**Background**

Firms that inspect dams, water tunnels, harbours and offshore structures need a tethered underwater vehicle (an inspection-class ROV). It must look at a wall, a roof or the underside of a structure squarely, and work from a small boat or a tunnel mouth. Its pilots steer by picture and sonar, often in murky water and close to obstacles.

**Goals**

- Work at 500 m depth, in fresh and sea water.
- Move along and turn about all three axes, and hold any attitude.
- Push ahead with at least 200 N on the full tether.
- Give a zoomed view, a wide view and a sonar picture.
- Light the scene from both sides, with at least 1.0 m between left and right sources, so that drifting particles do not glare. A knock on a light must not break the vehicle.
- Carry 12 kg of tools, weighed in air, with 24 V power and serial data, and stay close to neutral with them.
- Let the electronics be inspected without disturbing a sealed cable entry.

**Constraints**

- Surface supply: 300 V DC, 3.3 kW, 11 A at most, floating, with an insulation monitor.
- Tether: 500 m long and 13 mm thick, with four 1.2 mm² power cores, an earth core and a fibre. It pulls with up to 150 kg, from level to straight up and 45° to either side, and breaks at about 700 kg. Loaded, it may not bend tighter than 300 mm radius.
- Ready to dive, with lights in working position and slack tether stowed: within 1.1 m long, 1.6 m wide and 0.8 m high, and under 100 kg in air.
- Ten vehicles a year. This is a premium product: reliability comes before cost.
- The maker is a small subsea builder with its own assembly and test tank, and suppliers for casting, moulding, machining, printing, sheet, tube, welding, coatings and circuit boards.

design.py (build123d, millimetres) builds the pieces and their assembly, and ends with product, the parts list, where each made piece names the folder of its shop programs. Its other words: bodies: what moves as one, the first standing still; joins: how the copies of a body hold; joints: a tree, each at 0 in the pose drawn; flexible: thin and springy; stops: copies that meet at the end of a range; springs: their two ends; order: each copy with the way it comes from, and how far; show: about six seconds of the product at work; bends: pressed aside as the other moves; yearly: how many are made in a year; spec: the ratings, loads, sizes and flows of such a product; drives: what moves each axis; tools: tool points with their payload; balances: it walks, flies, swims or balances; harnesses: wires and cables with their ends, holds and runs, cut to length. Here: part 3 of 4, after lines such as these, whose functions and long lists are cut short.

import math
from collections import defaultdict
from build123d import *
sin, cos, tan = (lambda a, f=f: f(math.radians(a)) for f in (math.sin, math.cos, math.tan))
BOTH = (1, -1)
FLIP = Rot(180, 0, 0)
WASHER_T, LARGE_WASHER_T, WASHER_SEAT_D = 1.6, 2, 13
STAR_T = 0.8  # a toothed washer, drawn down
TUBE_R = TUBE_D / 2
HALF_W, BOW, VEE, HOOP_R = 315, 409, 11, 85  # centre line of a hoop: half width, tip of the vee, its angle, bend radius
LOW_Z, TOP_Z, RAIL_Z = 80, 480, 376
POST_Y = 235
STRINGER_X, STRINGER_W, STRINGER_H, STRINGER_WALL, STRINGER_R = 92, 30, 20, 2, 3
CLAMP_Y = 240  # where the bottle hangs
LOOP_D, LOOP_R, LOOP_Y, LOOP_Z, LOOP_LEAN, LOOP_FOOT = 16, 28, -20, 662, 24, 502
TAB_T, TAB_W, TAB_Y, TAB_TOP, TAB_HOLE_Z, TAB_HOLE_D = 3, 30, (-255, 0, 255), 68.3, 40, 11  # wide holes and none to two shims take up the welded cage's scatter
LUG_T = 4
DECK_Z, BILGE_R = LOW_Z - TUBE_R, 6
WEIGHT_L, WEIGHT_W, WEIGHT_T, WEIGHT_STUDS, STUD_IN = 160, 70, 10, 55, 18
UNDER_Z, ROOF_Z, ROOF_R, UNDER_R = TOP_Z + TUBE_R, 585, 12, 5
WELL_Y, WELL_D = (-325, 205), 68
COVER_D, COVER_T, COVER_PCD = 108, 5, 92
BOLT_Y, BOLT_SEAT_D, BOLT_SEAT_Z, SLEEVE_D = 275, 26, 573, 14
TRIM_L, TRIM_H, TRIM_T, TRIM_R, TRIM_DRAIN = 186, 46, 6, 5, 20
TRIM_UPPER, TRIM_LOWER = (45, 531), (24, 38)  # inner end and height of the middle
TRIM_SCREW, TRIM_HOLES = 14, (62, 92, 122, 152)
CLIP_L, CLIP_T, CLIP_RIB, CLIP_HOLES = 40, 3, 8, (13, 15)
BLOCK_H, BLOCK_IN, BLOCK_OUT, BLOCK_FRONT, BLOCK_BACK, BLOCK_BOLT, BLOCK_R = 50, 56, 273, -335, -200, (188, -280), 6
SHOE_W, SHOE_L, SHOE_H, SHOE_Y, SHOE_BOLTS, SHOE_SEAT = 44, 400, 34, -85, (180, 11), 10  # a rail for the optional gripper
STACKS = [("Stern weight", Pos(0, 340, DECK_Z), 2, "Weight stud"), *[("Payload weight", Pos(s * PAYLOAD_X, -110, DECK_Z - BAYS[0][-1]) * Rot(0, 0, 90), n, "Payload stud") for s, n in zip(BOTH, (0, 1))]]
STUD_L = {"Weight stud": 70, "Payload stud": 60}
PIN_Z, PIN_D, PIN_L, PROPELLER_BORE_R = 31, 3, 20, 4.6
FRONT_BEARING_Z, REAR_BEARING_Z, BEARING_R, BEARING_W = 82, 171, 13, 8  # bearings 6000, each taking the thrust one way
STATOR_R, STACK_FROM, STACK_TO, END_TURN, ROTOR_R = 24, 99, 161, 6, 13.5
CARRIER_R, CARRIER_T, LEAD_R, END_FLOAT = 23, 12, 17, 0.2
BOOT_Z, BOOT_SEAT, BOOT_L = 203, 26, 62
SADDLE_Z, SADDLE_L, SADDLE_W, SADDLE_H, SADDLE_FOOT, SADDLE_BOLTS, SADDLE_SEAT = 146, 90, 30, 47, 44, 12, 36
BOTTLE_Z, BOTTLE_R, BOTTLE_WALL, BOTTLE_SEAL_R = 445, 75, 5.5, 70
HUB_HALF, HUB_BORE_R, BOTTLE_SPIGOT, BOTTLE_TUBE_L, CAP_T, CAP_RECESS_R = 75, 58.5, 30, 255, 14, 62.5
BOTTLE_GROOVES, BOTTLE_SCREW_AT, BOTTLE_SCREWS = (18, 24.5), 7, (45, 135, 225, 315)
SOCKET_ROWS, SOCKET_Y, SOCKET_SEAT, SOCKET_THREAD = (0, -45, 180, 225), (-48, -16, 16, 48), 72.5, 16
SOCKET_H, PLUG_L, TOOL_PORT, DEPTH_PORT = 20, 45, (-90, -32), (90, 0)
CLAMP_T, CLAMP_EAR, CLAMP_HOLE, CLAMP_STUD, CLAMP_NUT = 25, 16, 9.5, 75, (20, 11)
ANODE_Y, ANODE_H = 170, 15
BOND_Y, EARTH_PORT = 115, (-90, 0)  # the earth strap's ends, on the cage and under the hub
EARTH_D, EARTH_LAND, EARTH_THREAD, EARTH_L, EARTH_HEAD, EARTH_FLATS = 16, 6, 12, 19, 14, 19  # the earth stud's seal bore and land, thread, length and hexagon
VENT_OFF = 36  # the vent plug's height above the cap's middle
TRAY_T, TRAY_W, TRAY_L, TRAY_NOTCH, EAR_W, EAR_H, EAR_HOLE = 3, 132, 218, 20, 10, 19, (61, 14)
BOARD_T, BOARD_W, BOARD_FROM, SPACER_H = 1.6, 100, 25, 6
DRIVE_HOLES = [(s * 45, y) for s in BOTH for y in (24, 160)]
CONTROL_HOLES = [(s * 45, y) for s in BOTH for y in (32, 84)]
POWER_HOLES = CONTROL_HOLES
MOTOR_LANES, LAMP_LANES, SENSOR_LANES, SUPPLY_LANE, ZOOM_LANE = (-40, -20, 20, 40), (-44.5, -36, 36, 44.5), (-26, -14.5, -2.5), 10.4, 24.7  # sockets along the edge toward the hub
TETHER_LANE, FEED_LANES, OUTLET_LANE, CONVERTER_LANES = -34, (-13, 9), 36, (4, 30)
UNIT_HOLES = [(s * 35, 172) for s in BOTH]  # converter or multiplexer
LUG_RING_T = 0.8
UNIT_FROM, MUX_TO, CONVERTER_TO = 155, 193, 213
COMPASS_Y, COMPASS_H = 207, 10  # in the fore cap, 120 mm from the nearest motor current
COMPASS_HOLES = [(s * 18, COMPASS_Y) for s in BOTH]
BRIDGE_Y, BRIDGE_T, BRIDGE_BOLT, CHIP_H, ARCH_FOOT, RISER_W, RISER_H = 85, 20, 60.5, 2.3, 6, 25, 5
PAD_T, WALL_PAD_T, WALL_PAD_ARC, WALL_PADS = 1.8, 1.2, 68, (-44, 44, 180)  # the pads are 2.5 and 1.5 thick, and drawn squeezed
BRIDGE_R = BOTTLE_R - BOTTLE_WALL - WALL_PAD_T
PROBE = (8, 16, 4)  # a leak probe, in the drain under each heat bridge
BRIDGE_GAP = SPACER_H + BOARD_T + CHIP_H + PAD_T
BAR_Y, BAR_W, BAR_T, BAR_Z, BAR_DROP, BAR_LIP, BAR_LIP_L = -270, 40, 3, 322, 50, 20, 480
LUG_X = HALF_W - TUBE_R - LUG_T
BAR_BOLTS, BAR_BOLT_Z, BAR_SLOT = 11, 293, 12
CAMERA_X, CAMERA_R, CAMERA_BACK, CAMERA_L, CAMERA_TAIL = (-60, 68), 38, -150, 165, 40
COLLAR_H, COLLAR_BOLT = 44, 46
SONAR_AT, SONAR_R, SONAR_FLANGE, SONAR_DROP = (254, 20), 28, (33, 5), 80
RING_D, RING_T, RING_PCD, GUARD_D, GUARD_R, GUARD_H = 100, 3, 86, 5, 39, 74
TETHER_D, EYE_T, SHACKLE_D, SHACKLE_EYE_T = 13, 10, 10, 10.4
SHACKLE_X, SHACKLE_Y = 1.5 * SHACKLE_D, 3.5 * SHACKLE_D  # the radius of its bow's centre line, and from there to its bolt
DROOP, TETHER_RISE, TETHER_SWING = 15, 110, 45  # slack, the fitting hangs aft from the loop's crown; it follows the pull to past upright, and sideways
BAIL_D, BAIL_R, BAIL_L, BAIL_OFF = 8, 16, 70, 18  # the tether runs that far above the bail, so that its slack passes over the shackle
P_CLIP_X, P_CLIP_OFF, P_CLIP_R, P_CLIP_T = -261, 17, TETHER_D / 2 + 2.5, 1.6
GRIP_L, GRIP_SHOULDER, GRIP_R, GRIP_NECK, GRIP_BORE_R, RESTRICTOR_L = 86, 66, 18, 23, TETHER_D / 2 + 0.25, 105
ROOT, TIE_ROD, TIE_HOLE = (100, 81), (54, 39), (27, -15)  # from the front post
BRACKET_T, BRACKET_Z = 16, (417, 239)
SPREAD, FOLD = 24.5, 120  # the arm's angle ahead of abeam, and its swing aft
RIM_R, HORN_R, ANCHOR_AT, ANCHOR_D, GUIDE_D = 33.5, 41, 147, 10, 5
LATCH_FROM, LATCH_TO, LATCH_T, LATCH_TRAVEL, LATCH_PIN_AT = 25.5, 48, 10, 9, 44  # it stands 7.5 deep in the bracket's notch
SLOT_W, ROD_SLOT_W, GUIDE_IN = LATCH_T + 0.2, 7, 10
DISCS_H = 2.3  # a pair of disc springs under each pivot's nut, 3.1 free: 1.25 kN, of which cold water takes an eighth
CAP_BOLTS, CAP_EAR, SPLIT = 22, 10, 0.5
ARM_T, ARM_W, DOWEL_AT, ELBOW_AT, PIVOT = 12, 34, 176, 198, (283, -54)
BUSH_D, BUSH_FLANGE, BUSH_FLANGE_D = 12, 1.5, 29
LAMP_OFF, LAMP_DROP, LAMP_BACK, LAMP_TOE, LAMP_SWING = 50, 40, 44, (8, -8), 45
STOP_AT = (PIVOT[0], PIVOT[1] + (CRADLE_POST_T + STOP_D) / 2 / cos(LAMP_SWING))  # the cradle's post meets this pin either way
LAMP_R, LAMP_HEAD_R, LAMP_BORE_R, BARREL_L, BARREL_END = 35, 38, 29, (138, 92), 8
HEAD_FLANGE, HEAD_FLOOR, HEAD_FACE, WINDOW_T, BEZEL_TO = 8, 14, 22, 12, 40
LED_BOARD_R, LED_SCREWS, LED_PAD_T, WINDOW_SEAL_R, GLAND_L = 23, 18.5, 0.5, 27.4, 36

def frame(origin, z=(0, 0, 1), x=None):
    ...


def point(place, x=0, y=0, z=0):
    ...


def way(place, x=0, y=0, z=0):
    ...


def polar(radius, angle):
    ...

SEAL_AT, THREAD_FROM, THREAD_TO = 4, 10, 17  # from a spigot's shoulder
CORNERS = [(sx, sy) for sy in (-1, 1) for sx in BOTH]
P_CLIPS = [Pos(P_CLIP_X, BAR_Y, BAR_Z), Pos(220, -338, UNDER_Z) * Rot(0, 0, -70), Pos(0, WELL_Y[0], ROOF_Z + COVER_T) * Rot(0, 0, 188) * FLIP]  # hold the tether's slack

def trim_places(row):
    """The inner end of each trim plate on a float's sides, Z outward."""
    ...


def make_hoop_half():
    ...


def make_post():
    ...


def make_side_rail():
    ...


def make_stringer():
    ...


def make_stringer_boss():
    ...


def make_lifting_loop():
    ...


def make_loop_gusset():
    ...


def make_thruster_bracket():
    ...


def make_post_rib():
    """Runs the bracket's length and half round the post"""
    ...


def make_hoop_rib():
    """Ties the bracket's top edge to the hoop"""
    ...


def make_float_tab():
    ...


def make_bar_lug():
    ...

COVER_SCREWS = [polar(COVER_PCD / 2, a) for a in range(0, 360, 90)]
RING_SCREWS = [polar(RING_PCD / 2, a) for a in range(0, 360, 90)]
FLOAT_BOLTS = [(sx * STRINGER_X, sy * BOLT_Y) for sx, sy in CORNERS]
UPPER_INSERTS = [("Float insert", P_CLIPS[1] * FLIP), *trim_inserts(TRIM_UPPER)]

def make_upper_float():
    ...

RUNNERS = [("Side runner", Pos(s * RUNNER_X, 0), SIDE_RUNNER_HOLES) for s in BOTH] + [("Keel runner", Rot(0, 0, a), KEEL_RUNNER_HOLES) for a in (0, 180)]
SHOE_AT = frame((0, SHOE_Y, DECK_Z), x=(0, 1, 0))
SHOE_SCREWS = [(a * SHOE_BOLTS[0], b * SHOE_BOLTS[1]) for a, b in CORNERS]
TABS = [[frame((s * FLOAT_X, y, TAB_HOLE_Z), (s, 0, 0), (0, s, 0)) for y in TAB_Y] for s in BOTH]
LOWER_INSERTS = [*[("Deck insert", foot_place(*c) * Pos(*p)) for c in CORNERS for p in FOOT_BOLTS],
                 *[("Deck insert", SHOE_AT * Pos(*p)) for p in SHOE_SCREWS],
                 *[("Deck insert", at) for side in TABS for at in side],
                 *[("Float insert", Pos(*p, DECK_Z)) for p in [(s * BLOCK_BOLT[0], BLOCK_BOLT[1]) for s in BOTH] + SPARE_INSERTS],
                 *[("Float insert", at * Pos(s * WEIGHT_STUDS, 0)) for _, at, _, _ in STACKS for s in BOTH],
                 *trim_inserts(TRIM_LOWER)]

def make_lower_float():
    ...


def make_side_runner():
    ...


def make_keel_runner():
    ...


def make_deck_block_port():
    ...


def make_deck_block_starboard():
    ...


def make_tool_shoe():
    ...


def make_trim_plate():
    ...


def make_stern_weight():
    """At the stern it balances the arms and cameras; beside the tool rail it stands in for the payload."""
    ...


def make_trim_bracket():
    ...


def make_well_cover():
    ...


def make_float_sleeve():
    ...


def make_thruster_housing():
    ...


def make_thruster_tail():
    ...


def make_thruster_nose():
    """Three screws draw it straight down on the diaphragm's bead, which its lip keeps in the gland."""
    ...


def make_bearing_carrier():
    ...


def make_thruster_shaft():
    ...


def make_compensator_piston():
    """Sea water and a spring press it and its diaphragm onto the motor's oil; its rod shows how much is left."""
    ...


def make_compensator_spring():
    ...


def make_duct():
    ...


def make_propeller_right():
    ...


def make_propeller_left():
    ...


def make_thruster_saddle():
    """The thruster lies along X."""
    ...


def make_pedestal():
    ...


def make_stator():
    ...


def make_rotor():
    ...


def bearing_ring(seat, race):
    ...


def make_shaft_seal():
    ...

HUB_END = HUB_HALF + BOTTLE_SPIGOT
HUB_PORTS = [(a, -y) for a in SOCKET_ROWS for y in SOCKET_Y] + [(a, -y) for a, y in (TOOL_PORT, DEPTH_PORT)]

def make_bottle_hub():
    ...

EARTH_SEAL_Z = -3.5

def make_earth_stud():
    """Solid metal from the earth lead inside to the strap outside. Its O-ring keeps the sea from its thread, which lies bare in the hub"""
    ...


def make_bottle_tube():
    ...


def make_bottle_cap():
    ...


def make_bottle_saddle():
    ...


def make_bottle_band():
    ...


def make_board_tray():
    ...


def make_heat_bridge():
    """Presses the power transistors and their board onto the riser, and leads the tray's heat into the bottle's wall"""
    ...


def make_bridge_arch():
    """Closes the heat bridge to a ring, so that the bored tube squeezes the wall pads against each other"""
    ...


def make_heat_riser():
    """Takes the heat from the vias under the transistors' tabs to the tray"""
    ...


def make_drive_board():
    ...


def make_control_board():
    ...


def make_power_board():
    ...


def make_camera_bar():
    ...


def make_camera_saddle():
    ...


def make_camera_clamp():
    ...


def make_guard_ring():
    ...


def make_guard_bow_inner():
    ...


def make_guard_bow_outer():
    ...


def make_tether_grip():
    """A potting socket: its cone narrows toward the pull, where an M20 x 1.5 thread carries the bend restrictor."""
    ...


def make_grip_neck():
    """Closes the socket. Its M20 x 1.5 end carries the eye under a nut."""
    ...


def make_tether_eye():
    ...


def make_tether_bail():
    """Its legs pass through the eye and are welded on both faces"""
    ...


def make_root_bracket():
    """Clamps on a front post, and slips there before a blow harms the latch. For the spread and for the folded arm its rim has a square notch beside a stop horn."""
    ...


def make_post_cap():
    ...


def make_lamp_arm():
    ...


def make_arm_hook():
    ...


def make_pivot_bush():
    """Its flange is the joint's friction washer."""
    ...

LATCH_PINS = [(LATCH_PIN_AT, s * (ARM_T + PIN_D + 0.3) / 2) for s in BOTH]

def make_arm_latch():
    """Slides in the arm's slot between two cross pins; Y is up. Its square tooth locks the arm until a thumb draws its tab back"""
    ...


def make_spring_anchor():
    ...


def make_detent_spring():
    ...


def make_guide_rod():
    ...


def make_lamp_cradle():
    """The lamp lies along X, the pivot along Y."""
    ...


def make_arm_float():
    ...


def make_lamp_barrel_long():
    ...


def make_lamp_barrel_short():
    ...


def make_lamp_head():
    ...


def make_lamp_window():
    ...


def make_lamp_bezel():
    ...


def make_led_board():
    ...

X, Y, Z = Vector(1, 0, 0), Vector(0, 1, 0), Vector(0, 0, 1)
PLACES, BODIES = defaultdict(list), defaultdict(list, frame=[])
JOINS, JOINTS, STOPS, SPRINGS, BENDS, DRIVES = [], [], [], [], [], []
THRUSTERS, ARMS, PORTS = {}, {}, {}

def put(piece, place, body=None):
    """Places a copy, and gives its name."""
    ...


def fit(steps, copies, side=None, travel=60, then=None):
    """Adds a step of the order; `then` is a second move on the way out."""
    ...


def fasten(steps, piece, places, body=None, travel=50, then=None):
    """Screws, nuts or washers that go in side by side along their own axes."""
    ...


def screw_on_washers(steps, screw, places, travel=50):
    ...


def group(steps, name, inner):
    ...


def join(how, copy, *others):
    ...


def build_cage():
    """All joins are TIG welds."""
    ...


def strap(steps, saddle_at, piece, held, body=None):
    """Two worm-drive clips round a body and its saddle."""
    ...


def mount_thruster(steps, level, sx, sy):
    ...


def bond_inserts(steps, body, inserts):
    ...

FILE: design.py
def screw_trim(steps, row):
    for at in trim_places(row):
        fit(steps, put("Trim plate", at * Pos(0, 0, -TRIM_T)), way(at, z=1))
        fasten(steps, "Countersunk screw M6x16", at * Pos(TRIM_SCREW, 0))
        fit(steps, put("Trim bracket", at * Pos(TRIM_L, 0)), way(at, z=1))
        fasten(steps, "Button screw M4x8", [at * Pos(TRIM_L + a * CLIP_HOLES[0], b * CLIP_HOLES[1], CLIP_T) for a, b in CORNERS])


def build_lower_float():
    steps = []
    body = fit(steps, put("Lower float", Pos()))
    bond_inserts(steps, body, LOWER_INSERTS)
    for piece, at, holes in RUNNERS:
        fit(steps, put(piece, at), -Z)
        for h in holes:
            fasten(steps, "Foam screw 5x30", at * frame(h["at"], -Vector(h["along"])) * Pos(0, 0, -0.5))
    screw_trim(steps, TRIM_LOWER)
    for s, piece in zip(BOTH, ("Deck block port", "Deck block starboard")):
        join("glue", fit(steps, put(piece, Pos(0, 0, DECK_Z)), Z), body)
        top = Pos(s * BLOCK_BOLT[0], BLOCK_BOLT[1], DECK_Z + BLOCK_H)
        fasten(steps, "Large washer M6", top)
        fasten(steps, "Screw M6x65", top * Pos(0, 0, WASHER_T), travel=80)
    fit(steps, put("Tool shoe", SHOE_AT), Z)
    screw_on_washers(steps, "Screw M6x25", [SHOE_AT * Pos(*p, SHOE_SEAT) for p in SHOE_SCREWS])
    for weight, stack, count, stud in STACKS:
        studs = [stack * Pos(s * WEIGHT_STUDS, 0) for s in BOTH]
        fasten(steps, stud, [at * Pos(0, 0, STUD_L[stud] - STUD_IN) for at in studs])
        for k in range(count):
            fit(steps, put(weight, stack * Pos(0, 0, k * WEIGHT_T)), Z, STUD_L[stud])
        for piece, z in (("Washer M6", 0), ("Lock nut M6", WASHER_T)):
            fasten(steps, piece, [at * Pos(0, 0, count * WEIGHT_T + z) for at in studs], travel=STUD_L[stud])
    return steps

def build_upper_float():
    steps, cover, guard, sonar = [], [], [], Pos(*SONAR_AT, ROOF_Z)
    body = fit(steps, put("Upper float", Pos()))
    join("glue", body, *fit(steps, [put("Float sleeve", Pos(*p, UNDER_Z)) for p in FLOAT_BOLTS], Z, 110))
    bond_inserts(steps, body, UPPER_INSERTS)
    screw_trim(steps, TRIM_UPPER)
    fit(steps, put("P-clip", P_CLIPS[1]), -Z)
    fasten(steps, "Screw M6x16", P_CLIPS[1] * FLIP * Pos(0, 0, P_CLIP_T))
    fit(cover, put("Well cover", Pos(0, WELL_Y[0], ROOF_Z)))
    fit(cover, put("P-clip", P_CLIPS[2]), Z)
    bolt_down(cover, "Screw M6x16", (0, WELL_Y[0]), ROOF_Z + COVER_T + P_CLIP_T, ROOF_Z)
    fit(steps, group(steps, "fore cover", cover), Z)
    fit(steps, put("Well cover", Pos(0, WELL_Y[1], ROOF_Z)), Z)
    fasten(steps, "Foam screw 4x25", [Pos(x, y + well, ROOF_Z + COVER_T) for well in WELL_Y for x, y in COVER_SCREWS])
    fit(steps, [put("Sonar base", sonar), put("Sonar head", sonar)], Z, 100)
    plate = fit(guard, put("Guard ring", sonar))
    for piece, a in (("Guard bow inner", 45), ("Guard bow outer", -45)):
        join("weld", fit(guard, put(piece, sonar * Rot(0, 0, a) * Rot(90, 0, 0)), Z, 90), plate)
    fit(steps, group(steps, "sonar guard", guard), Z, 80)
    fasten(steps, "Pan screw", [sonar * Pos(*p, RING_T) for p in RING_SCREWS])
    return steps


def tray_place(sy):
    return frame((0, sy * HUB_END, BOTTLE_Z), Z, X * sy)


def build_tray(sy):
    steps, bridge, arch, at = [], [], [], tray_place(sy)
    tray, under = fit(steps, put("Board tray", at)), at * Pos(0, BRIDGE_Y, -TRAY_T) * FLIP
    join("glue", fit(steps, put("Heat riser", under * Pos(0, 0, RISER_H / 2)), -Z), tray, fit(steps, put("Board pad", under * Pos(0, 0, RISER_H)), -Z))  # thermal epoxy; all pads are self-adhesive
    upper = ("Power board", POWER_HOLES) if sy > 0 else ("Control board", CONTROL_HOLES)
    for (piece, holes), place in ((("Drive board", DRIVE_HOLES), at * Pos(0, BOARD_FROM, -TRAY_T) * Rot(0, 180, 0)), (upper, at * Pos(0, BOARD_FROM))):
        fasten(steps, "Board spacer", [place * Pos(*p) for p in holes])
        fit(steps, put(piece, place * Pos(0, 0, SPACER_H)), way(place, z=1))
        fasten(steps, "Screw M3x12", [place * Pos(*p, SPACER_H + BOARD_T) for p in holes])
    fit(steps, put("Converter" if sy > 0 else "Multiplexer", at), Z)
    fasten(steps, "Screw M3x6", [at * Pos(*p, 3) for p in UNIT_HOLES])
    if sy < 0:
        fit(steps, put("Attitude sensor", at), Z)
        fasten(steps, "Screw M3x6", [at * Pos(*p, 3) for p in COMPASS_HOLES])
    across, end = at * Pos(0, BRIDGE_Y) * Rot(90, 0, 0), "aft" if sy > 0 else "fore"
    lower, upper = fit(bridge, put("Heat bridge", across)), fit(arch, put("Bridge arch", across))
    join("glue", lower, fit(bridge, put("Thermal pad", at * Pos(0, BRIDGE_Y, -TRAY_T - BRIDGE_GAP)), Z), fit(bridge, put("Leak probe", at * Pos(0, BRIDGE_Y, -BRIDGE_R)), -Z))
    for a, half, inner in zip(WALL_PADS, (lower, lower, upper), (bridge, bridge, arch)):
        join("glue", half, fit(inner, put("Wall pad", across * Rot(0, 0, a)), way(across * Rot(0, 0, a), y=-1)))
    fit(steps, group(steps, f"{end} heat bridge", bridge), -Z)
    fit(steps, group(steps, f"{end} arch", arch), Z)
    fasten(steps, "Screw M4x16", [at * Pos(s * BRIDGE_BOLT, BRIDGE_Y, ARCH_FOOT) for s in BOTH])
    return steps


def hub_seat(angle, y):
    return Pos(0, y, BOTTLE_Z) * Rot(90, 0, 0) * Rot(0, 0, angle) * Pos(SOCKET_SEAT, 0) * Rot(0, 90, 0)


EARTH_SEAT = hub_seat(*EARTH_PORT)
EARTH_LUG = EARTH_SEAT * Pos(0, 0, -EARTH_L) * FLIP


def build_bottle():
    steps, stud = [], []
    fit(steps, put("Bottle hub", Pos(0, 0, BOTTLE_Z) * Rot(90, 0, 0)))
    fit(stud, put("Earth stud", EARTH_SEAT))
    fit(stud, put("Stud O-ring", EARTH_SEAT * Pos(0, 0, EARTH_SEAL_Z)), Z)
    fit(steps, group(steps, "earth stud", stud), -Z)
    for a, z in HUB_PORTS:
        seat, last = hub_seat(a, -z), (a, -z) == DEPTH_PORT
        if last:  # the driver reaches the earth lead's screw through this port
            fasten(steps, "Toothed washer M4", EARTH_LUG * Pos(0, 0, LUG_RING_T), travel=140)
            fasten(steps, "Earth lead screw", EARTH_LUG * Pos(0, 0, LUG_RING_T + STAR_T), travel=140)
        PORTS[a, -z] = dict(at=seat, socket=fasten(steps, "Depth sensor" if last else "Bulkhead socket", seat)[0])
    for sy, end in ((-1, "fore"), (1, "aft")):
        for g in BOTTLE_GROOVES:
            fit(steps, put("Bottle O-ring", frame((0, sy * (HUB_HALF + g), BOTTLE_Z), Y)), Y * sy)
        fit(steps, group(steps, f"{end} tray", build_tray(sy)), Y * sy)
        for piece, y in (("Toothed washer M4", TRAY_T), ("Screw M4x10", TRAY_T + STAR_T)):
            fasten(steps, piece, [tray_place(sy) * frame((s * EAR_HOLE[0], y, EAR_HOLE[1]), Y) for s in BOTH], travel=15)
    for sy, end in ((-1, "fore"), (1, "aft")):
        tube, cap = frame((0, sy * HUB_HALF, BOTTLE_Z), Y * sy, X * -sy), []
        lid = tube * Pos(0, 0, BOTTLE_TUBE_L) * Rot(180, 0, 0)
        fit(steps, put("Bottle tube", tube), Y * sy, 260)
        fit(cap, put("Bottle cap", lid))
        for g in BOTTLE_GROOVES:
            fit(cap, put("Bottle O-ring", lid * Pos(0, 0, g)), Y * -sy)
        fit(steps, group(steps, f"{end} cap", cap), Y * sy)
        for a in BOTTLE_SCREWS:
            seats = [tube * Rot(0, 0, a) * Pos(BOTTLE_R, 0, z) * Rot(0, 90, 0) for z in (BOTTLE_SCREW_AT, BOTTLE_TUBE_L - BOTTLE_SCREW_AT)]
            if a == BOTTLE_SCREWS[-1]:  # teeth that bite through the anodising bond the tube to hub and cap
                fasten(steps, "Toothed washer M4", seats)
                seats = [seat * Pos(0, 0, STAR_T) for seat in seats]
            fasten(steps, "Button screw M4x10", seats)
        fasten(steps, "Vent plug", lid * Pos(0, -VENT_OFF, -CAP_T) * Rot(180, 0, 0))
    return steps


def bolt_down(steps, screw, spot, top, bottom, size=6):
    fasten(steps, screw, Pos(*spot, top), travel=top - bottom + 20)
    for piece, z in (("Washer", 0), ("Lock nut", WASHER_T)):
        fasten(steps, f"{piece} M{size}", frame((*spot, bottom - z), -Z, X), travel=25)


BONDS = [EARTH_SEAT * Pos(0, 0, EARTH_HEAD), frame((STRINGER_X, BOND_Y, UNDER_Z - STRINGER_H), -Z, X)]


def hang_bottle(steps):
    """The saddles stay on their studs. The bottle goes in and out by the stern of the finished vehicle, and two bands draw it up into them."""
    dip = 8
    for s in BOTH:
        anode = frame((s * STRINGER_X, s * ANODE_Y, UNDER_Z - STRINGER_H), -Z, X)
        fasten(steps, "Anode", anode)
        fasten(steps, "Screw M8x25", anode * Pos(0, 0, ANODE_H))
    fasten(steps, "Bottle stud", [frame((sx * STRINGER_X, sy * CLAMP_Y, UNDER_Z - 2.5 - CLAMP_STUD), -Z, X) for sx, sy in CORNERS])
    for s in (-1, 1):
        fit(steps, put("Bottle saddle", frame((0, s * CLAMP_Y, BOTTLE_Z), -Y, X)), -Z, 70, Y * 750)
        fasten(steps, "Lock nut M8", [frame((sx * STRINGER_X, s * CLAMP_Y, BOTTLE_Z + SPLIT + CLAMP_NUT[1]), -Z, X) for sx in BOTH])
    steps.append({"put": [group(steps, "bottle", build_bottle())], "turn": {"at": [0, -350, BOTTLE_Z], "axis": X, "angle": -dip}, "path": [Vector(0, cos(dip), -sin(dip)) * 850]})
    for s in BOTH:
        out = [Y * 250] if s > 0 else [Y * 140, Z * -65, Y * 600]
        steps.append({"put": [put("Bottle band", frame((0, s * CLAMP_Y, BOTTLE_Z), Y, X))], "path": [Z * -35, *out]})
    ears = [frame((sx * STRINGER_X, sy * CLAMP_Y, BOTTLE_Z - CLAMP_EAR), -Z, X) for sx, sy in CORNERS]
    fasten(steps, "Washer M8", ears)
    fasten(steps, "Lock nut M8", [at * Pos(0, 0, WASHER_T) for at in ears])
    for at in BONDS:
        fasten(steps, "Earth screw", at * Pos(0, 0, LUG_RING_T))
    for (a, y), port in PORTS.items():
        if (a, y) != DEPTH_PORT:
            port["plug"], = fasten(steps, "Dummy plug" if (a, y) == TOOL_PORT else "Cable plug", port["at"] * Pos(0, 0, SOCKET_H), travel=20)


def mount_cameras(steps):
    bar, z = [], BAR_Z - COLLAR_H
    fit(bar, put("Camera bar", Pos(0, BAR_Y, BAR_Z)))
    for x, piece, port in zip(CAMERA_X, ("Zoom camera", "Dome camera"), ("Flat port", "Dome port")):
        at = frame((x, CAMERA_BACK, z), -Y, X)
        saddle = fit(bar, put("Camera saddle", frame((x, BAR_Y, z), -Y, X)), -Z)
        fasten(bar, "Screw M6x16", [Pos(x + s * COLLAR_BOLT, BAR_Y, BAR_Z + BAR_T) for s in BOTH])
        unit, _ = fit(bar, [put(piece, at), put(port, at * Pos(0, 0, CAMERA_L - 8))], -Z, 110)
        join("clamp", unit, saddle, fit(bar, put("Camera clamp", frame((x, BAR_Y, z), Y, X)), -Z))
        fasten(bar, "Screw M6x55", [frame((x + s * COLLAR_BOLT, BAR_Y, z - COLLAR_H), -Z, X) for s in BOTH], travel=70)
    fit(steps, group(steps, "camera bar", bar), -Y, 350)
    for sx in BOTH:
        bolts = [frame((sx * LUG_X, BAR_Y, BAR_BOLT_Z + s * BAR_BOLTS), X * sx) for s in BOTH]
        fit(steps, [put("Large washer M6", at * Pos(0, 0, -WASHER_T)) for at in bolts], -Y)
        screw_on_washers(steps, "Screw M6x20", [at * Pos(0, 0, LUG_T) for at in bolts])
        fasten(steps, "Lock nut M6", [at * FLIP * Pos(0, 0, WASHER_T + BAR_T) for at in bolts], travel=20)
    fit(steps, put("P-clip", P_CLIPS[0]), -Y)
    bolt_down(steps, "Screw M6x16", (P_CLIP_X, BAR_Y), BAR_Z + BAR_T, BAR_Z - P_CLIP_T)


def build_lamp(name, at, long, body):
    steps, head, ahead = [], [], way(at, z=1)
    front = at * Pos(0, 0, BARREL_L[not long])
    barrel = fit(steps, put("Lamp barrel long" if long else "Lamp barrel short", at, body))
    gland, = fasten(steps, "Lamp penetrator", at * Rot(180, 0, 0), body)
    fit(head, put("Lamp head", front, body))
    fit(head, put("Lamp O-ring", front * Pos(0, 0, -SEAL_AT), body), -ahead)
    fit(steps, group(steps, f"{name} head", head), ahead)
    fit(steps, put("LED pad", front * Pos(0, 0, HEAD_FLOOR), body), ahead)
    board = fit(steps, put("LED board", front * Pos(0, 0, HEAD_FLOOR + LED_PAD_T), body), ahead)
    fasten(steps, "Screw M3x8", [front * Pos(s * LED_SCREWS, 0, HEAD_FLOOR + LED_PAD_T + BOARD_T) for s in BOTH], body)
    fit(steps, put("Window O-ring", front * Pos(0, 0, HEAD_FACE - 0.5), body), ahead)
    fit(steps, put("Lamp window", front * Pos(0, 0, HEAD_FACE), body), ahead)
    fit(steps, put("Lamp bezel", front, body), ahead)
    return steps, dict(name=name, at=at, barrel=barrel, gland=gland, board=board)


def arm_side(sx, level):
    """Carries a place on the upper port arm over to any of the four; `even` is the axis along which the piece is symmetric."""
    sz = 1 if level == "upper" else -1

    def carry(place, even="y"):
        o, x, z = (Vector(sx * v.X, v.Y, sz * v.Z) for v in (place.position, way(place, x=1), way(place, z=1)))
        flip = sx * sz
        return frame(o + Vector(sx * HALF_W, -POST_Y, BRACKET_Z[sz < 0]), z * (flip if even == "z" else 1), x * (flip if even == "x" else 1))
    return carry


ARM = Pos(*ROOT, BRACKET_T / 2 + BUSH_FLANGE + ARM_T / 2) * Rot(0, 0, -SPREAD)


def mount_arm_roots(steps, sx):
    for level in ("upper", "lower"):
        carry = arm_side(sx, level)
        bracket = fit(steps, put("Root bracket", carry(Pos(), "z")), X * sx)
        cap = fit(steps, put("Post cap", carry(Pos(), "z")), X * -sx, 30)
        fasten(steps, "Screw M6x25", [carry(frame((-CAP_EAR, s * CAP_BOLTS, 0), -X)) for s in BOTH], travel=36, then=-Y * 200)
        join("clamp", "Post-1" if sx > 0 else "Post-3", bracket, cap)
        ARMS[level, sx] = dict(bracket=bracket)
    x, y, top = sx * (HALF_W + TIE_ROD[0]), TIE_ROD[1] - POST_Y, BRACKET_Z[0] + BRACKET_T / 2
    fit(steps, put("Arm float", frame((x, y, sum(BRACKET_Z) / 2), Z * sx, X * sx)), -Y, 150)
    bolt_down(steps, "Tie rod", (x, y), top + 13, BRACKET_Z[1] - BRACKET_T / 2, 8)
    fasten(steps, "Washer M8", Pos(x, y, top))
    fasten(steps, "Lock nut M8", Pos(x, y, top + WASHER_T))


def mount_arm(steps, level, sx):
    name = f"{level} {'port' if sx > 0 else 'starboard'}"
    swings, turns, clicks = (f"{name} {joint}" for joint in ("arm", "lamp", "latch"))
    carry, bracket = arm_side(sx, level), ARMS[level, sx]["bracket"]
    up, along, axis = way(carry(ARM), z=1), way(carry(ARM), x=1), Z * sx
    hook_at = ARM * Pos(0, 0, -ARM_T)
    pivot = hook_at * Pos(*PIVOT)
    bar, detent = [], []
    arm = fit(bar, put("Lamp arm", carry(ARM), swings))
    hook = fit(bar, put("Arm hook", carry(hook_at, "z"), swings), -up)
    join("press", fit(bar, put("Hook dowel", carry(ARM * Pos(DOWEL_AT, 0, -1.5 * ARM_T)), swings), up), hook)
    stop = fit(bar, put("Stop pin", carry(hook_at * Pos(*STOP_AT, ARM_T / 2) * FLIP), swings), -up)
    join("press", stop, hook)
    fasten(bar, "Washer M8", carry(ARM * Pos(ELBOW_AT, 0, ARM_T / 2)), swings)
    fasten(bar, "Screw M8x25", carry(ARM * Pos(ELBOW_AT, 0, ARM_T / 2 + WASHER_T)), swings)
    bushes = [fasten(bar, "Pivot bush", carry(at * side * Pos(0, 0, ARM_T / 2)), swings)[0] for at in (ARM, pivot) for side in (Pos(), FLIP)]
    join("press", arm, *bushes[:2])
    join("press", hook, *bushes[2:])
    latch = fit(detent, put("Arm latch", carry(ARM * Rot(90, 0, 0), "z"), clicks))
    rod = fit(detent, put("Guide rod", carry(ARM * frame((LATCH_TO - GUIDE_IN, 0, 0), X, Z)), clicks), along)
    over, under = (put("Latch pin", carry(ARM * frame((x, -PIN_L / 2, z), Y, X)), clicks) for x, z in LATCH_PINS)
    join("press", latch, rod, fit(detent, over, along.cross(up)), under)
    seats = [point(carry(ARM), x) for x in (LATCH_TO, ANCHOR_AT - ANCHOR_D / 2)]
    spring = fit(detent, put("Detent spring", frame(seats[0], along), swings), along, 130)
    fit(detent, put("Spring anchor", carry(ARM * Pos(ANCHOR_AT, 0)), swings), along)
    fit(bar, group(bar, clicks, detent), up)
    fit(bar, under, along.cross(up))
    for piece, z in (("Washer M8", 0), ("Lock nut M8", WASHER_T)):
        fasten(bar, piece, carry(ARM * Pos(ANCHOR_AT, 0) * FLIP * Pos(0, 0, ARM_T / 2 + z)), swings)
    fit(steps, group(steps, swings, bar), up, 30)
    toe = LAMP_TOE[level == "lower"]
    cradle_at = pivot * frame((0, 0, -ARM_T / 2 - BUSH_FLANGE - LAMP_DROP), (-cos(toe), -sin(toe), 0), (sin(toe), -cos(toe), 0)) * Pos(0, 0, LAMP_OFF)
    cradle = fit(steps, put("Lamp cradle", carry(cradle_at, "x"), turns), -Y)
    face = ARM_T / 2 + BUSH_FLANGE
    for at, screw, grip, body in ((ARM, "Screw M8x50", BRACKET_T, None), (pivot, "Screw M8x90", LAMP_DROP + SADDLE_W / 2, turns)):
        fasten(steps, "Large washer M8", carry(at * Pos(0, 0, face)), body)
        fasten(steps, screw, carry(at * Pos(0, 0, face + LARGE_WASHER_T)), body, 100)
        for piece, z in (("Washer M8", 0), ("Disc springs", WASHER_T), ("Lock nut M8", WASHER_T + DISCS_H)):
            fasten(steps, piece, carry(at * FLIP * Pos(0, 0, face + grip + z)), body, 20)
    lamp_at = carry(cradle_at * frame((-LAMP_BACK, 0, 0), X, Y))
    inner, lamp = build_lamp(turns, lamp_at, level == "upper", turns)
    fit(steps, group(steps, turns, inner), way(lamp_at, z=1), 150)
    strap(steps, lambda at: carry(cradle_at * at, "z"), "Lamp clip", (cradle, lamp["barrel"]), turns)
    ARMS[level, sx].update(lamp, arm=arm)
    JOINTS.append({"name": swings, "type": "hinge", "on": "frame", "moves": swings, "at": carry(ARM).position, "axis": axis, "range": [0, FOLD], "after": {clicks: LATCH_TRAVEL}, "holds_by": [latch, bracket]})
    JOINTS.append({"name": turns, "type": "hinge", "on": swings, "moves": turns, "at": carry(pivot).position, "axis": axis, "range": [-LAMP_SWING - toe, LAMP_SWING - toe], "holds_by": [bushes[3], cradle]})
    JOINTS.append({"name": clicks, "type": "slide", "on": swings, "moves": clicks, "at": seats[0], "axis": along, "range": [0, LATCH_TRAVEL]})
    STOPS.extend({"joint": swings, "at": at, "between": [latch, bracket]} for at in (0, FOLD))
    STOPS.extend({"joint": turns, "at": s * LAMP_SWING - toe, "between": [cradle, stop]} for s in BOTH)
    STOPS.extend({"joint": clicks, "at": at, "between": [copy, arm]} for at, copy in ((0, latch), (LATCH_TRAVEL, rod)))
    SPRINGS.append({"copy": spring, "from": [clicks, seats[0]], "to": [swings, seats[1]]})


LINK = Pos(0, LOOP_Y, LOOP_Z) * Rot(-DROOP, 0, 0)  # at the loop's crown, Y along the pull
SHACKLE_BOLT = LINK * Pos(0, -(LOOP_D + SHACKLE_D) / 2 - 0.1)
SHACKLE_BOW = SHACKLE_BOLT * Pos(0, SHACKLE_X + SHACKLE_Y)
BAIL_FOOT = SHACKLE_BOW * Pos(0, BAIL_L - (SHACKLE_D + BAIL_D) / 2 - 0.1)
GRIP = BAIL_FOOT * Pos(0, 0, BAIL_OFF) * Rot(-90, 0, 0)


def mount_tether(steps):
    """The shackle swings up round the loop's crown, and the bail sideways in the shackle's bow."""
    grip, eye, body, aft, up = [], [], "tether grip", way(LINK, y=1), way(LINK, z=1)
    shell, resin = fit(grip, put("Tether grip", GRIP, body)), put("Potting cone", GRIP, body)
    grip.append({"put": [resin], "in_place": "poured"})
    join("glue", resin, shell)
    fit(grip, put("Bend restrictor", GRIP * Pos(0, 0, GRIP_SHOULDER), body), aft)
    fit(grip, put("Grip neck", GRIP, body), -aft)
    join("weld", fit(eye, put("Tether eye", GRIP * FLIP, body)), fit(eye, put("Tether bail", BAIL_FOOT * Rot(0, 0, 180), body), -aft))
    fit(grip, group(grip, "tether eye", eye), -aft)
    fasten(grip, "Grip nut", GRIP * FLIP * Pos(0, 0, EYE_T), body, 14, up * 40)
    grip.append({"put": [put("Shackle", SHACKLE_BOLT * Rot(0, -90, 0), "tether shackle")], "turn": {"at": point(SHACKLE_BOLT, y=SHACKLE_Y), "axis": X, "angle": 90},
                 "path": [aft * (SHACKLE_X - BAIL_D), up * 80]})  # one eye first through the bail
    steps.append({"put": [group(steps, body, grip)], "path": [up * -1.5, aft * 40, Z * 100]})  # the shackle's lower eye dips under the crown
    for piece, s in zip(("Screw M10x55", "Lock nut M10"), BOTH):
        fasten(steps, piece, SHACKLE_BOLT * frame((0, 0, s * (SHACKLE_X + SHACKLE_EYE_T / 2)), Z * s, X), "tether shackle", 60 if s > 0 else 20)
    JOINTS.append({"name": "tether shackle", "type": "hinge", "on": "frame", "moves": "tether shackle", "at": LINK.position, "axis": X, "range": [0, TETHER_RISE], "slack": True, "holds_by": "load"})
    JOINTS.append({"name": "tether eye", "type": "hinge", "on": "tether shackle", "moves": body, "at": SHACKLE_BOW.position, "axis": up, "range": [-TETHER_SWING, TETHER_SWING], "slack": True, "holds_by": "load"})


def build():
    steps = []
    fit(steps, group(steps, "cage", build_cage()))
    upper = [step for c in CORNERS for step in mount_thruster(steps, "upper", *c)]
    for sx in BOTH:
        mount_arm_roots(steps, sx)
    fit(steps, group(steps, "lower float", build_lower_float()), -Z, 150)
    for tabs in TABS:
        fit(steps, [put("Large washer M6", at) for at in tabs], -Z)
        fasten(steps, "Large washer M6", [at * Pos(0, 0, WASHER_T + TAB_T) for at in tabs])
        fasten(steps, "Screw M6x20", [at * Pos(0, 0, 2 * WASHER_T + TAB_T) for at in tabs])
    for c in CORNERS:
        steps += mount_thruster(steps, "lower", *c)
    fit(steps, group(steps, "upper float", build_upper_float()), Z, 200)
    fasten(steps, "Large washer M8", [Pos(*p, BOLT_SEAT_Z) for p in FLOAT_BOLTS])
    fasten(steps, "Screw M8x100", [Pos(*p, BOLT_SEAT_Z + LARGE_WASHER_T) for p in FLOAT_BOLTS], travel=120)
    steps += upper
    mount_cameras(steps)
    hang_bottle(steps)
    for level in ("upper", "lower"):
        for sx in BOTH:
            mount_arm(steps, level, sx)
    mount_tether(steps)
    return steps


ORDER = build()


# ---------------------------------------------------------------- wiring inside the bottle

# Pins of the sockets inside the bottle. RTN is the return of the 300 V, GND that of the isolated 24 V
FEED_PINS = ["+300V", "+300V", None, "RTN", "RTN", None, "+24V_DRIVES", "DRIVE_A", "DRIVE_B", None]
SUPPLY_PINS = ["+24V", "GND", "BUS_A", "+24V", "GND", "BUS_B"]
OUTLET_PINS = [net.replace("+24V", "+24V_CONTROL") for net in SUPPLY_PINS]
CONVERTER_PINS = ["+300V_AUX", None, "RTN"], ["+24V", "GND", "+24V", "GND"]
CONVERTER_PLUGS = "Micro-Fit 1x3", "Micro-Fit 2x2"  # one row for 300 V and two for 24 V, so that neither lead fits the other's socket
TETHER_PINS = ["RTN", "RTN", "+300V", "+300V"]
MUX_PINS = ["+24V_MUX", "GND", "UP_A", "UP_B", "SONAR_A", "SONAR_B", "VIDEO1_A", "VIDEO1_B", "VIDEO2_A", "VIDEO2_B", "ZOOM_A", "ZOOM_B"]
DEPTH_PINS = ["+3V3", "SCL", "SDA", "GND"]
PROBE_PINS = ["LEAK", "GND"]


def motor_pins(n):
    return [f"HU{n}", f"HV{n}", f"HW{n}", f"+5V_HALL{n}", f"U{n}", f"V{n}", f"W{n}", "RTN"]


def lamp_pins(n):
    return [f"+24V_LAMP{n}", f"LAMP{n}"]


def sensor_pins(name):
    if name == "VIDEO2":  # with an RS-485 pair for zoom and focus
        return ["VIDEO2_A", "VIDEO2_B", "GND", "+24V_VIDEO2", "ZOOM_A", "ZOOM_B"]
    return [f"{name}_A", f"{name}_B", f"+24V_{name}", "GND"]


# Rails   300 V 11 A  surface supply, over the tether to the power board (440 uF, clamped at 350 V); the feeds bear all of it, and it is fused
#         24 V 6 A    converter, isolated from the 300 V; fused 8 A for the control board (lamps, cameras, sonar, tool, multiplexer, each fused again)
#         24 V 0.15 A for the drive boards, from an isolating module on the power board, where their RS-485 bus is isolated too
#         15 V, 5 V   regulators on each drive board: gate drivers; controllers and Hall sensors.   3.3 V: regulator on the control board
# Motors  2.5 A, 3.7 A peak; each has its own fuse, bridge, shunt, 5 A trip and controller: J1 to J4 of the nearer drive board, pigtail, bulkhead
#         socket, blue cable, in which the Hall lines have a screen of their own. The drives measure the bus and ease their braking from 320 V;
#         the motion controller shares the supply's 11 A among them
# Lamps   0.65 A, regulated on each LED board; dimmed by Q1 to Q4 of the control board: J1 to J4, pigtail, socket, black cable along the arm
# Sensors on the control board: cameras J5 and J6, sonar J7, depth J9, attitude and heading J12, a leak probe on the floor of each tube J13 and J14
# Zoom    zoom and focus are commanded over the multiplexer's third RS-485 channel: J10, J6, and a pair of its own in the camera's cable.
#         J6 is the bottle's only Nano-Fit socket, so that its six-way lead and the supply's can't be swapped
# Tool    24 V 2 A and RS-485: control board J11, pigtail, the socket under the hub, shut by a dummy plug
# Data    control board J10 to the multiplexer, and from there by the fibre in the tether; a TVS array guards each RS-485 port at J8, J10 and J11
# Earth   the supply floats; a tether core joins the earth stud to the insulation monitor at the surface, and a strap joins the stud to the cage and its anodes.
#         The hub's threads and end faces are bare: they bond it to the stud, the sockets and both bare trays, and by toothed washers to tubes and caps.
#         The ninth core of each blue cable joins the body of its socket to that of the boot, which lies in a bare thread of the thruster
# Stop    the button at the surface opens the 300 V supply, and the power board empties the bus within a second; the drives also stop when their bus falls silent
HARNESSES = []
THRUSTER_D, LAMP_D, SENSOR_D, ZOOM_D = 8, 5.6, 6, 7
MOTOR_WIRES = [*[(f"AWG26 {c}", 0.02) for c in ("yellow", "violet", "orange", "red")], *[(f"AWG20 {c}", 2.5) for c in ("brown", "grey", "white")], ("AWG26 black", 0.02)]
EARTH_WIRE = ("AWG20 green-yellow", 0.01)
LAMP_WIRES = [("AWG20 red", 0.7), ("AWG20 black", 0.7)]
SENSOR_WIRES = [("AWG26 yellow", 0.02), ("AWG26 violet", 0.02), ("AWG24 red", 0.4), ("AWG24 black", 0.4)]
ZOOM_WIRES = [*SENSOR_WIRES[:2], *SENSOR_WIRES[:1:-1], ("AWG26 white", 0.02), ("AWG26 blue", 0.02)]
FREE = {  # lengths between plugs and ties
    "motor": [100], "near motor pigtail": [95], "far motor pigtail": [135], "upper fore thruster": [300], "upper aft thruster": [285],
    "lower fore thruster": [310, 285], "lower aft thruster": [320, 230, 222], "upper LED": [195], "lower LED": [150], "upper lamp pigtail": [100], "lower lamp pigtail": [135],
    "upper lamp": [230, 185, 245, 54, 270], "lower lamp": [215, 250, 245, 54, 270], "dome camera pigtail": [165], "zoom camera pigtail": [165], "sonar pigtail": [210],
    "dome camera": [435], "zoom camera": [440], "sonar": [150], "fore feed": [255], "aft feed": [65], "control supply": [260], "converter input": [26], "converter output": [26], "multiplexer": [35],
    "tool pigtail": [132], "attitude": [140], "fore probe": [210], "aft probe": [455], "depth": [205], "fibre": [325], "earth": [125], "earth strap": [340], "tether pigtail": [110], "tether": [465, 1040, 430, 51, 374, 815]}


def harness(name, kind, after, first, last, way_between=(), cover=None, **conductors):
    """From plug to plug; what lies between is holds (dicts), the points that the fitter leads it by, and the name of a cover that reaches to the next hold."""
    lengths, holds = iter(FREE[kind]), {}
    runs = [{"via": ["a", next(lengths)], **({"cover": cover} if cover else {})}]
    for stop in way_between:
        if isinstance(stop, dict):
            hold = f"t{len(holds) + 1}"
            holds[hold] = stop
            runs[-1]["via"].append(hold)
            runs.append({"via": [hold, next(lengths)]})
        elif isinstance(stop, str):
            runs[-1]["cover"] = stop
        else:
            runs[-1]["via"].append(list(stop))
    runs[-1]["via"].append("b")
    HARNESSES.append({"name": name, "after": after, "ends": {"a": first, "b": last}, "holds": holds, "runs": runs, **conductors})


def wires(nets, sizes, other=None):
    return {"wires": [[net if net == far else f"{net}>{far}", f"a.{k}", f"b.{k}", size[0] + " PTFE", size[1]]
                      for k, (net, far, size) in enumerate(zip(nets, other or nets, sizes), 1) if net]}


def cable(kind, d, nets, sizes):
    return {"cables": [{"kind": kind, "d": d, "from": "a", "to": "b", "cores": [[net, str(k), str(k), *size] for k, (net, size) in enumerate(zip(nets, sizes), 1)]}]}


def end(on, by, place, z, out=1, **more):
    return {"on": on, "by": by, "at": point(place, z=z), "out": way(place, z=out), **more}


def leads(on, by, place, z, out, count, radius):
    """Wires that leave a unit in a ring."""
    return end(on, by, place, z, out, pins={str(k + 1): point(place, *polar(radius, 360 * k / count), z) for k in range(count)})


def wet_plug(port, count, **more):
    port = PORTS[port]
    return end(port["socket"], f"M17 {count}", port["at"], SOCKET_H + PLUG_L, drawn=port["plug"], keyed="numbered locking sleeve", **more)


def pigtail(port, count):
    return leads(PORTS[port]["socket"], "lead", PORTS[port]["at"], -16, -1, count, 2.5)


def header(board, ref, facing=-1):
    """A board's socket that faces the hub (-1), the cap (1) or up (0)."""
    piece, number = board.split("-")
    return {"board": board, "ref": f"J{ref}", "out": way(PLACES[piece][int(number) - 1], 0, facing, 1 - abs(facing)), "keyed": "numbered sleeve, cut to reach its own socket"}


def tie(copy, at, along):
    return {"tie": copy, "at": Vector(at), "along": Vector(along).normalized()}


def on_tube(d):
    """From a cage tube's axis to a cable that is tied to it."""
    return TUBE_R + d / 2 + 0.2


def cage_names(sx, sy):
    return f"Side rail-{1 + (sx < 0)}", f"Post-{1 + (sy > 0) + 2 * (sx < 0)}"


# The motor's leads reach 35 mm out of the boot's port and are soldered there; the boot's nut turns without them, and they curl behind the bearing
SPARE_LEAD = [(-LEAD_R, 0, 175), (-LEAD_R, 0, 186), (-11, 11, 192), (2, 14, 196), (2, 3, 203)]


def wire_thruster(level, sx, sy):
    unit, (rail, post), off = THRUSTERS[level, sx, sy], cage_names(sx, sy), on_tube(THRUSTER_D)
    outer = (level == "upper") == (sy > 0)
    port, n = (SOCKET_ROWS[2 - sx], sy * SOCKET_Y[2 + outer]), MOTOR_LANES.index(sx * -sy * MOTOR_LANES[2 + outer]) + 1
    name, at, nets = unit["name"], unit["at"], motor_pins(n)
    boot = at * Pos(BOOT_SEAT, 0, BOOT_Z) * Rot(0, 90, 0)
    harness(f"{name} motor leads", "motor", unit["boot"], leads(unit["stator"], "lead", at * Pos(-LEAD_R, 0), STACK_TO + END_TURN, 1, 8, 1.5),
            leads(unit["boot"], "solder", boot, -6, -1, 8, 3), [point(at, *p) for p in SPARE_LEAD], **wires(nets, MOTOR_WIRES))
    harness(f"{name} motor pigtail", "near motor pigtail" if outer else "far motor pigtail", "@aft tray", pigtail(port, 8), header(f"Drive board-{1 + (sy > 0)}", n), **wires(nets, MOTOR_WIRES))
    if level == "upper":
        route = [(sx * 150, sy * 65, 300), (sx * 170, sy * 160, 305)]
    elif sy < 0:
        route = [(sx * 128, -90, 300), (sx * 135, -215, 285), tie("Camera bar-1", (sx * 205, BAR_Y + 8, BAR_Z - off + TUBE_R), X * sx), (sx * 268, -290, 270), (sx * 285, -328, 180)]
    else:
        route = [(sx * 190, 18, 300), (sx * 290, 50, 340), tie(rail, (sx * HALF_W, 125, RAIL_Z - off), Y), (sx * 296, 215, 330),
                 tie(post, (sx * (HALF_W - off * cos(45)), POST_Y + off * sin(45), 230), -Z), (sx * 295, 252, 125), (sx * 282, 210, 76)]
    harness(f"{name} thruster cable", f"{level} {'aft' if sy > 0 else 'fore'} thruster", "Cable plug-16", wet_plug(port, 9), end(unit["boot"], "mould", boot, BOOT_L), route,
            **cable("blue screened PUR motor cable 600 V", THRUSTER_D, [*nets, "PE"], [*MOTOR_WIRES, EARTH_WIRE]))


def wire_lamp(level, sx):
    lamp, rail, off, upper = ARMS[level, sx], cage_names(sx, -1)[0], on_tube(LAMP_D), level == "upper"
    port, n = (SOCKET_ROWS[1 - sx], SOCKET_Y[not upper]), LAMP_LANES.index(-sx * LAMP_LANES[2 + upper]) + 1
    name, at, nets, carry = lamp["name"], lamp["at"], lamp_pins(n), arm_side(sx, level)

    def on_arm(*p):
        return carry(ARM * Pos(*p)).position

    def arm_tie(p, along):
        return tie(lamp["arm"], on_arm(*p), on_arm(*along) - on_arm(0, 0, 0))
    harness(f"{name} leads", f"{level} LED", f"@{name} head", leads(lamp["gland"], "lead", at, 6, 1, 2, 1.5), {"board": lamp["board"], "ref": "J1", "out": way(at, z=-1)},
            **wires(nets, LAMP_WIRES, ["+24V", "RETURN"]))
    harness(f"{name} pigtail", f"{level} lamp pigtail", "@aft tray", pigtail(port, 2), header("Control board-1", n), cover="twisted", **wires(nets, LAMP_WIRES))
    skin = off - TUBE_R
    neck = carry(Pos(TIE_HOLE[0] + 3.6, TIE_HOLE[1] - 6, -BRACKET_T / 2 - skin)).position
    z = neck.Z
    inboard = [tie(rail, (sx * HALF_W, -130, RAIL_Z + off), -Y), (sx * 285, -225, z - 5)] if upper else [tie(rail, (sx * (HALF_W - off), -90, RAIL_Z), (0, -1, -0.4)), (sx * 288, -215, z + 20)]
    route = [*inboard, tie(lamp["bracket"], neck, (sx, 0.6, 0)), (sx * 415, -240, z - 25 * (2 * upper - 1)), arm_tie((76, -11, -ARM_T / 2 - skin), (5, 2, 0)),
             arm_tie((125, 11, -ARM_T / 2 - skin), (5, 2, 0)), *[on_arm(*p) for p in (((165, 42, -45), (195, 72, -105)) if upper else ((185, 50, 0), (235, 75, -45)))]]
    harness(f"{name} cable", f"{level} lamp", "@" + name, wet_plug(port, 2), end(lamp["gland"], "mould", at, -GLAND_L, -1), route, **cable("2x0.5 black PUR cable", LAMP_D, nets, LAMP_WIRES))

def wire_sensors():
    tails = [frame((x, CAMERA_BACK + CAMERA_TAIL, BAR_Z - COLLAR_H), Y) for x in CAMERA_X]
    for name, net, ref, port, copy, tail, route in (
            ("dome camera", "VIDEO1", 5, (0, SOCKET_Y[2]), "Dome camera-1", tails[1], [(215, 10, 390), (205, -5, 280), (120, -25, 255)]),
            ("zoom camera", "VIDEO2", 6, (180, SOCKET_Y[2]), "Zoom camera-1", tails[0], [(-215, 10, 390), (-205, -5, 280), (-120, -25, 255)]),
            ("sonar", "SONAR", 7, (0, SOCKET_Y[3]), "Sonar base-1", frame((*SONAR_AT, ROOF_Z - SONAR_DROP), -Z), [])):
        nets = sensor_pins(net)
        sizes, kind, d = (ZOOM_WIRES, "6x0.25 black screened twisted-pair PUR cable", ZOOM_D) if len(nets) > 4 else (SENSOR_WIRES, "4x0.25 black screened PUR cable", SENSOR_D)
        harness(f"{name} pigtail", f"{name} pigtail", "@aft tray", pigtail(port, len(nets)), header("Control board-1", ref), cover="twisted", **wires(nets, sizes))
        harness(f"{name} cable", name, "Cable plug-16", wet_plug(port, len(nets)), end(copy, "mould", tail, 0), route, **cable(kind, d, nets, sizes))


def wire_bottle():
    after, power, control, depth, tether = "@aft tray", "Power board-1", "Control board-1", PORTS[90, 0], PORTS[180, SOCKET_Y[3]]
    bus, live, back = SENSOR_WIRES[:2], ("AWG18 orange", 5), ("AWG18 black", 5)
    for k, (name, route) in enumerate((("fore", []), ("aft", [(4, HUB_END - 5, BOTTLE_Z)]))):
        harness(f"{name} drive feed", f"{name} feed", after, header(power, 2 + k), header(f"Drive board-{1 + k}", 5), route, cover="ties",
                **wires(FEED_PINS, [live, live, None, back, back, None, ("AWG24 red", 0.1), *bus, None]))
    pair = [("AWG20 red", 3), ("AWG20 black", 3)]
    harness("control supply", "control supply", after, header(power, 4), header(control, 8), cover="ties", **wires(OUTLET_PINS, [*pair, bus[0], *pair, bus[1]], SUPPLY_PINS))
    for k, (name, sizes) in enumerate((("converter input", [("AWG20 orange", 0.8), None, ("AWG20 black", 0.8)]), ("converter output", pair * 2))):
        mouth = tray_place(1) * frame((CONVERTER_LANES[k] - 5, UNIT_FROM, 12), -Y, X)
        harness(name, name, "Converter-1", header(power, 5 + k, 1), end("Converter-1", CONVERTER_PLUGS[k], mouth, 0, row=X), **wires(CONVERTER_PINS[k], sizes))
    front = tray_place(-1) * frame((0, UNIT_FROM, 0), -Y, X)
    harness("multiplexer", "multiplexer", "Multiplexer-1", header(control, 10, 1), end("Multiplexer-1", "JST GH 12", front * Pos(0, 10), 0, row=X),
            **wires(MUX_PINS, [("AWG26 red", 0.2), ("AWG26 black", 0.2), *bus * 5]))
    i2c = wires(DEPTH_PINS, [("AWG26 red", 0.05), *bus, ("AWG26 black", 0.05)])
    harness("depth sensor", "depth", after, leads(depth["socket"], "lead", depth["at"], -16, -1, 4, 1.5), header(control, 9, 0), cover="twisted", **i2c)
    harness("attitude sensor", "attitude", "@fore arch", end("Attitude sensor-1", "JST GH 4", tray_place(-1) * Pos(0, COMPASS_Y), COMPASS_H, row=X), header(control, 12, 0),
            [point(tray_place(-1), *p) for p in ((-8, 188, 42), (-20, 140, 38))], cover="twisted", **i2c)
    harness("tool pigtail", "tool pigtail", after, pigtail(TOOL_PORT, 4), header(control, 11), cover="twisted", **wires(sensor_pins("TOOL"), [*bus, ("AWG22 red", 2), ("AWG22 black", 2)]))
    for k, (name, sy) in enumerate((("fore", -1), ("aft", 1))):
        tail = tray_place(sy) * frame((0, BRIDGE_Y - PROBE[1] / 2, PROBE[2] / 2 - BRIDGE_R), -Y, X)
        through_hub = [(22, 112, BOTTLE_Z - 46), (22, -105, BOTTLE_Z - 46)] * k
        harness(f"{name} leak probe", f"{name} probe", after, leads(f"Leak probe-{k + 1}", "lead", tail, 0, 1, 2, 0.8), header(control, 13 + k, 0),
                [*through_hub, *[point(tray_place(-1), -sy * x, y, z) for x, y, z in ((50, 14, -28), (53, 14, 5), (45, 40, 30))]], cover="twisted", **wires(PROBE_PINS, bus))
    # The tether's plug and socket are hybrid ones with an optical contact; the fibre is listed from the socket on
    harness("fibre", "fibre", after, end(tether["socket"], "mould", tether["at"] * Pos(0, -5.5), -16, -1), end("Multiplexer-1", "LC", front * Pos(0, 25), 0, row=X),
            cables=[{"kind": "yellow fibre", "d": 0.9, "from": "a", "to": "b"}])
    cores = [(f"1.2 mm2 {c}", 5.5) for c in ("black", "black", "orange", "orange")]
    harness("tether pigtail", "tether pigtail", after, pigtail((180, SOCKET_Y[3]), 4), header(power, 1), **wires(TETHER_PINS, cores))
    harness("earth", "earth", "Earth lead screw-1", end(tether["socket"], "lead", tether["at"] * Pos(-5.5, 0), -16, -1),
            {"on": "Earth lead screw-1", "by": "ring M4", "at": EARTH_LUG.position, "out": Y, "row": Z}, [(-15, 62, 430), (0, 55, 398)], **wires(["PE"], [EARTH_WIRE]))
    harness("earth strap", "earth strap", "Cable plug-16", *[{"on": f"Earth screw-{k}", "by": "ring M8", "at": at.position, "out": out, "row": -Z} for k, (at, out) in enumerate(zip(BONDS, (Y, X)), 1)],
            [(5, 70, 356), (45, 112, 358), (115, 115, 385), (150, 115, 440)], wires=[["PE", "a.1", "b.1", "2.5 mm2 green-yellow", 0.01]])
    on_bar, on_float, on_cover = ({"by": f"P-clip-{k}", "at": point(at, -P_CLIP_OFF, 0, -P_CLIP_R), "along": way(at, y=-1)} for k, at in zip((3, 1, 2), P_CLIPS))
    # The slack between plug and grip lies round the bow, and has a chafe sleeve where it crosses the shackle; the fibre runs in a loose tube among the cores
    route = [(-235, 35, 420), (-272, -90, 330), on_bar, (-272, -375, 295), (-217, -452, 265), (-65, -529, 260), (44, -521, 260), (159, -481, 270),
             (249, -420, 285), (292, -360, 330), (288, -325, 430), on_float, (115, -378, 455),
             (80, -425, 480), (52, -445, 545), (32, -400, 598), on_cover, {"at": [10, -272, 603], "along": Vector(-0.1, 1, 0.2).normalized()}, "sleeve", (2, -150, 655), point(SHACKLE_BOLT, z=42),
             {"by": "Grip neck-1", "at": point(GRIP, z=-GRIP_NECK), "along": way(GRIP, z=1)}, point(GRIP, z=GRIP_SHOULDER + RESTRICTOR_L), (-25, 375, 606), (-100, 470, 639), (-228, 485, 666)]
    far = {"by": "open", "body": "tether grip", "at": [-370, 415, 664], "out": Vector(10, 7, 3).normalized()}
    harness("tether", "tether", "@tether grip", wet_plug((180, SOCKET_Y[3]), 5, fitted_in_place=True), far, route,
            **cable("yellow PUR tether cable 600 V", TETHER_D, [*TETHER_PINS, "PE"], [*cores, ("0.2 mm2 green-yellow", 0.01)]))


for key in THRUSTERS:
    wire_thruster(*key)
for key in ARMS:
    wire_lamp(*key)
wire_sensors()
wire_bottle()


def copies(name, piece):
    return [place * piece for place in PLACES[name]]


if __name__ == "__main__":
    assembly = Compound(children=[
        *copies("Hoop half", make_hoop_half()),  # Hoop half
        *copies("Post", make_post()),  # Post
        *copies("Side rail", make_side_rail()),  # Side rail
        *copies("Stringer", make_stringer()),  # Stringer
        *copies("Stringer boss", make_stringer_boss()),  # Stringer boss
        *copies("Lifting loop", make_lifting_loop()),  # Lifting loop
        *copies("Loop gusset", make_loop_gusset()),  # Loop gusset
        *copies("Thruster bracket", make_thruster_bracket()),  # Thruster bracket
        *copies("Post rib", make_post_rib()),  # Post rib
        *copies("Hoop rib", make_hoop_rib()),  # Hoop rib
        *copies("Float tab", make_float_tab()),  # Float tab
        *copies("Bar lug", make_bar_lug()),  # Bar lug
        *copies("Upper float", make_upper_float()),  # Upper float
        *copies("Lower float", make_lower_float()),  # Lower float
        *copies("Deck block port", make_deck_block_port()),  # Deck block port
        *copies("Deck block starboard", make_deck_block_starboard()),  # Deck block starboard
        *copies("Arm float", make_arm_float()),  # Arm float
        *copies("Side runner", make_side_runner()),  # Side runner
        *copies("Keel runner", make_keel_runner()),  # Keel runner
        *copies("Tool shoe", make_tool_shoe()),  # Tool shoe
        *copies("Trim plate", make_trim_plate()),  # Trim plate
        *copies("Stern weight", make_stern_weight()),  # Stern weight
        *copies("Payload weight", make_stern_weight()),  # Payload weight
        *copies("Trim bracket", make_trim_bracket()),  # Trim bracket
        *copies("Well cover", make_well_cover()),  # Well cover
        *copies("Float sleeve", make_float_sleeve()),  # Float sleeve
        *copies("Thruster housing", make_thruster_housing()),  # Thruster housing
        *copies("Thruster tail", make_thruster_tail()),  # Thruster tail
        *copies("Thruster nose", make_thruster_nose()),  # Thruster nose
        *copies("Bearing carrier", make_bearing_carrier()),  # Bearing carrier
        *copies("Thruster shaft", make_thruster_shaft()),  # Thruster shaft
        *copies("Compensator piston", make_compensator_piston()),  # Compensator piston
        *copies("Compensator spring", make_compensator_spring()),  # Compensator spring
        *copies("Duct", make_duct()),  # Duct
        *copies("Propeller right", make_propeller_right()),  # Propeller right
        *copies("Propeller left", make_propeller_left()),  # Propeller left
        *copies("Thruster saddle", make_thruster_saddle()),  # Thruster saddle
        *copies("Pedestal", make_pedestal()),  # Pedestal
        *copies("Bottle hub", make_bottle_hub()),  # Bottle hub
        *copies("Bottle tube", make_bottle_tube()),  # Bottle tube
        *copies("Bottle cap", make_bottle_cap()),  # Bottle cap
        *copies("Earth stud", make_earth_stud()),  # Earth stud
        *copies("Bottle saddle", make_bottle_saddle()),  # Bottle saddle
        *copies("Bottle band", make_bottle_band()),  # Bottle band
        *copies("Board tray", make_board_tray()),  # Board tray
        *copies("Heat bridge", make_heat_bridge()),  # Heat bridge
        *copies("Bridge arch", make_bridge_arch()),  # Bridge arch
        *copies("Heat riser", make_heat_riser()),  # Heat riser
        *copies("Drive board", make_drive_board()),  # Drive board
        *copies("Control board", make_control_board()),  # Control board
        *copies("Power board", make_power_board()),  # Power board
        *copies("LED board", make_led_board()),  # LED board
        *copies("Camera bar", make_camera_bar()),  # Camera bar
        *copies("Camera saddle", make_camera_saddle()),  # Camera saddle
        *copies("Camera clamp", make_camera_clamp()),  # Camera clamp
        *copies("Guard ring", make_guard_ring()),  # Guard ring
        *copies("Guard bow inner", make_guard_bow_inner()),  # Guard bow inner
        *copies("Guard bow outer", make_guard_bow_outer()),  # Guard bow outer
        *copies("Tether grip", make_tether_grip()),  # Tether grip
        *copies("Grip neck", make_grip_neck()),  # Grip neck
        *copies("Tether eye", make_tether_eye()),  # Tether eye
        *copies("Tether bail", make_tether_bail()),  # Tether bail
        *copies("Root bracket", make_root_bracket()),  # Root bracket
        *copies("Post cap", make_post_cap()),  # Post cap
        *copies("Lamp arm", make_lamp_arm()),  # Lamp arm
        *copies("Arm hook", make_arm_hook()),  # Arm hook
        *copies("Pivot bush", make_pivot_bush()),  # Pivot bush
        *copies("Arm latch", make_arm_latch()),  # Arm latch
        *copies("Spring anchor", make_spring_anchor()),  # Spring anchor
        *copies("Guide rod", make_guide_rod()),  # Guide rod
        *copies("Detent spring", make_detent_spring()),  # Detent spring
        *copies("Lamp cradle", make_lamp_cradle()),  # Lamp cradle
        *copies("Lamp barrel long", make_lamp_barrel_long()),  # Lamp barrel long
        *copies("Lamp barrel short", make_lamp_barrel_short()),  # Lamp barrel short
        *copies("Lamp head", make_lamp_head()),  # Lamp head
        *copies("Lamp window", make_lamp_window()),  # Lamp window
        *copies("Lamp bezel", make_lamp_bezel()),  # Lamp bezel
        *copies("Motor stator", make_stator()),  # Motor stator
        *copies("Motor rotor", make_rotor()),  # Motor rotor
        *copies("Bearing inner ring", bearing_ring(5, 7.55)),  # Bearing inner ring
        *copies("Bearing outer ring", bearing_ring(BEARING_R, 7.6)),  # Bearing outer ring
        *copies("Shaft seal", make_shaft_seal()),  # Shaft seal
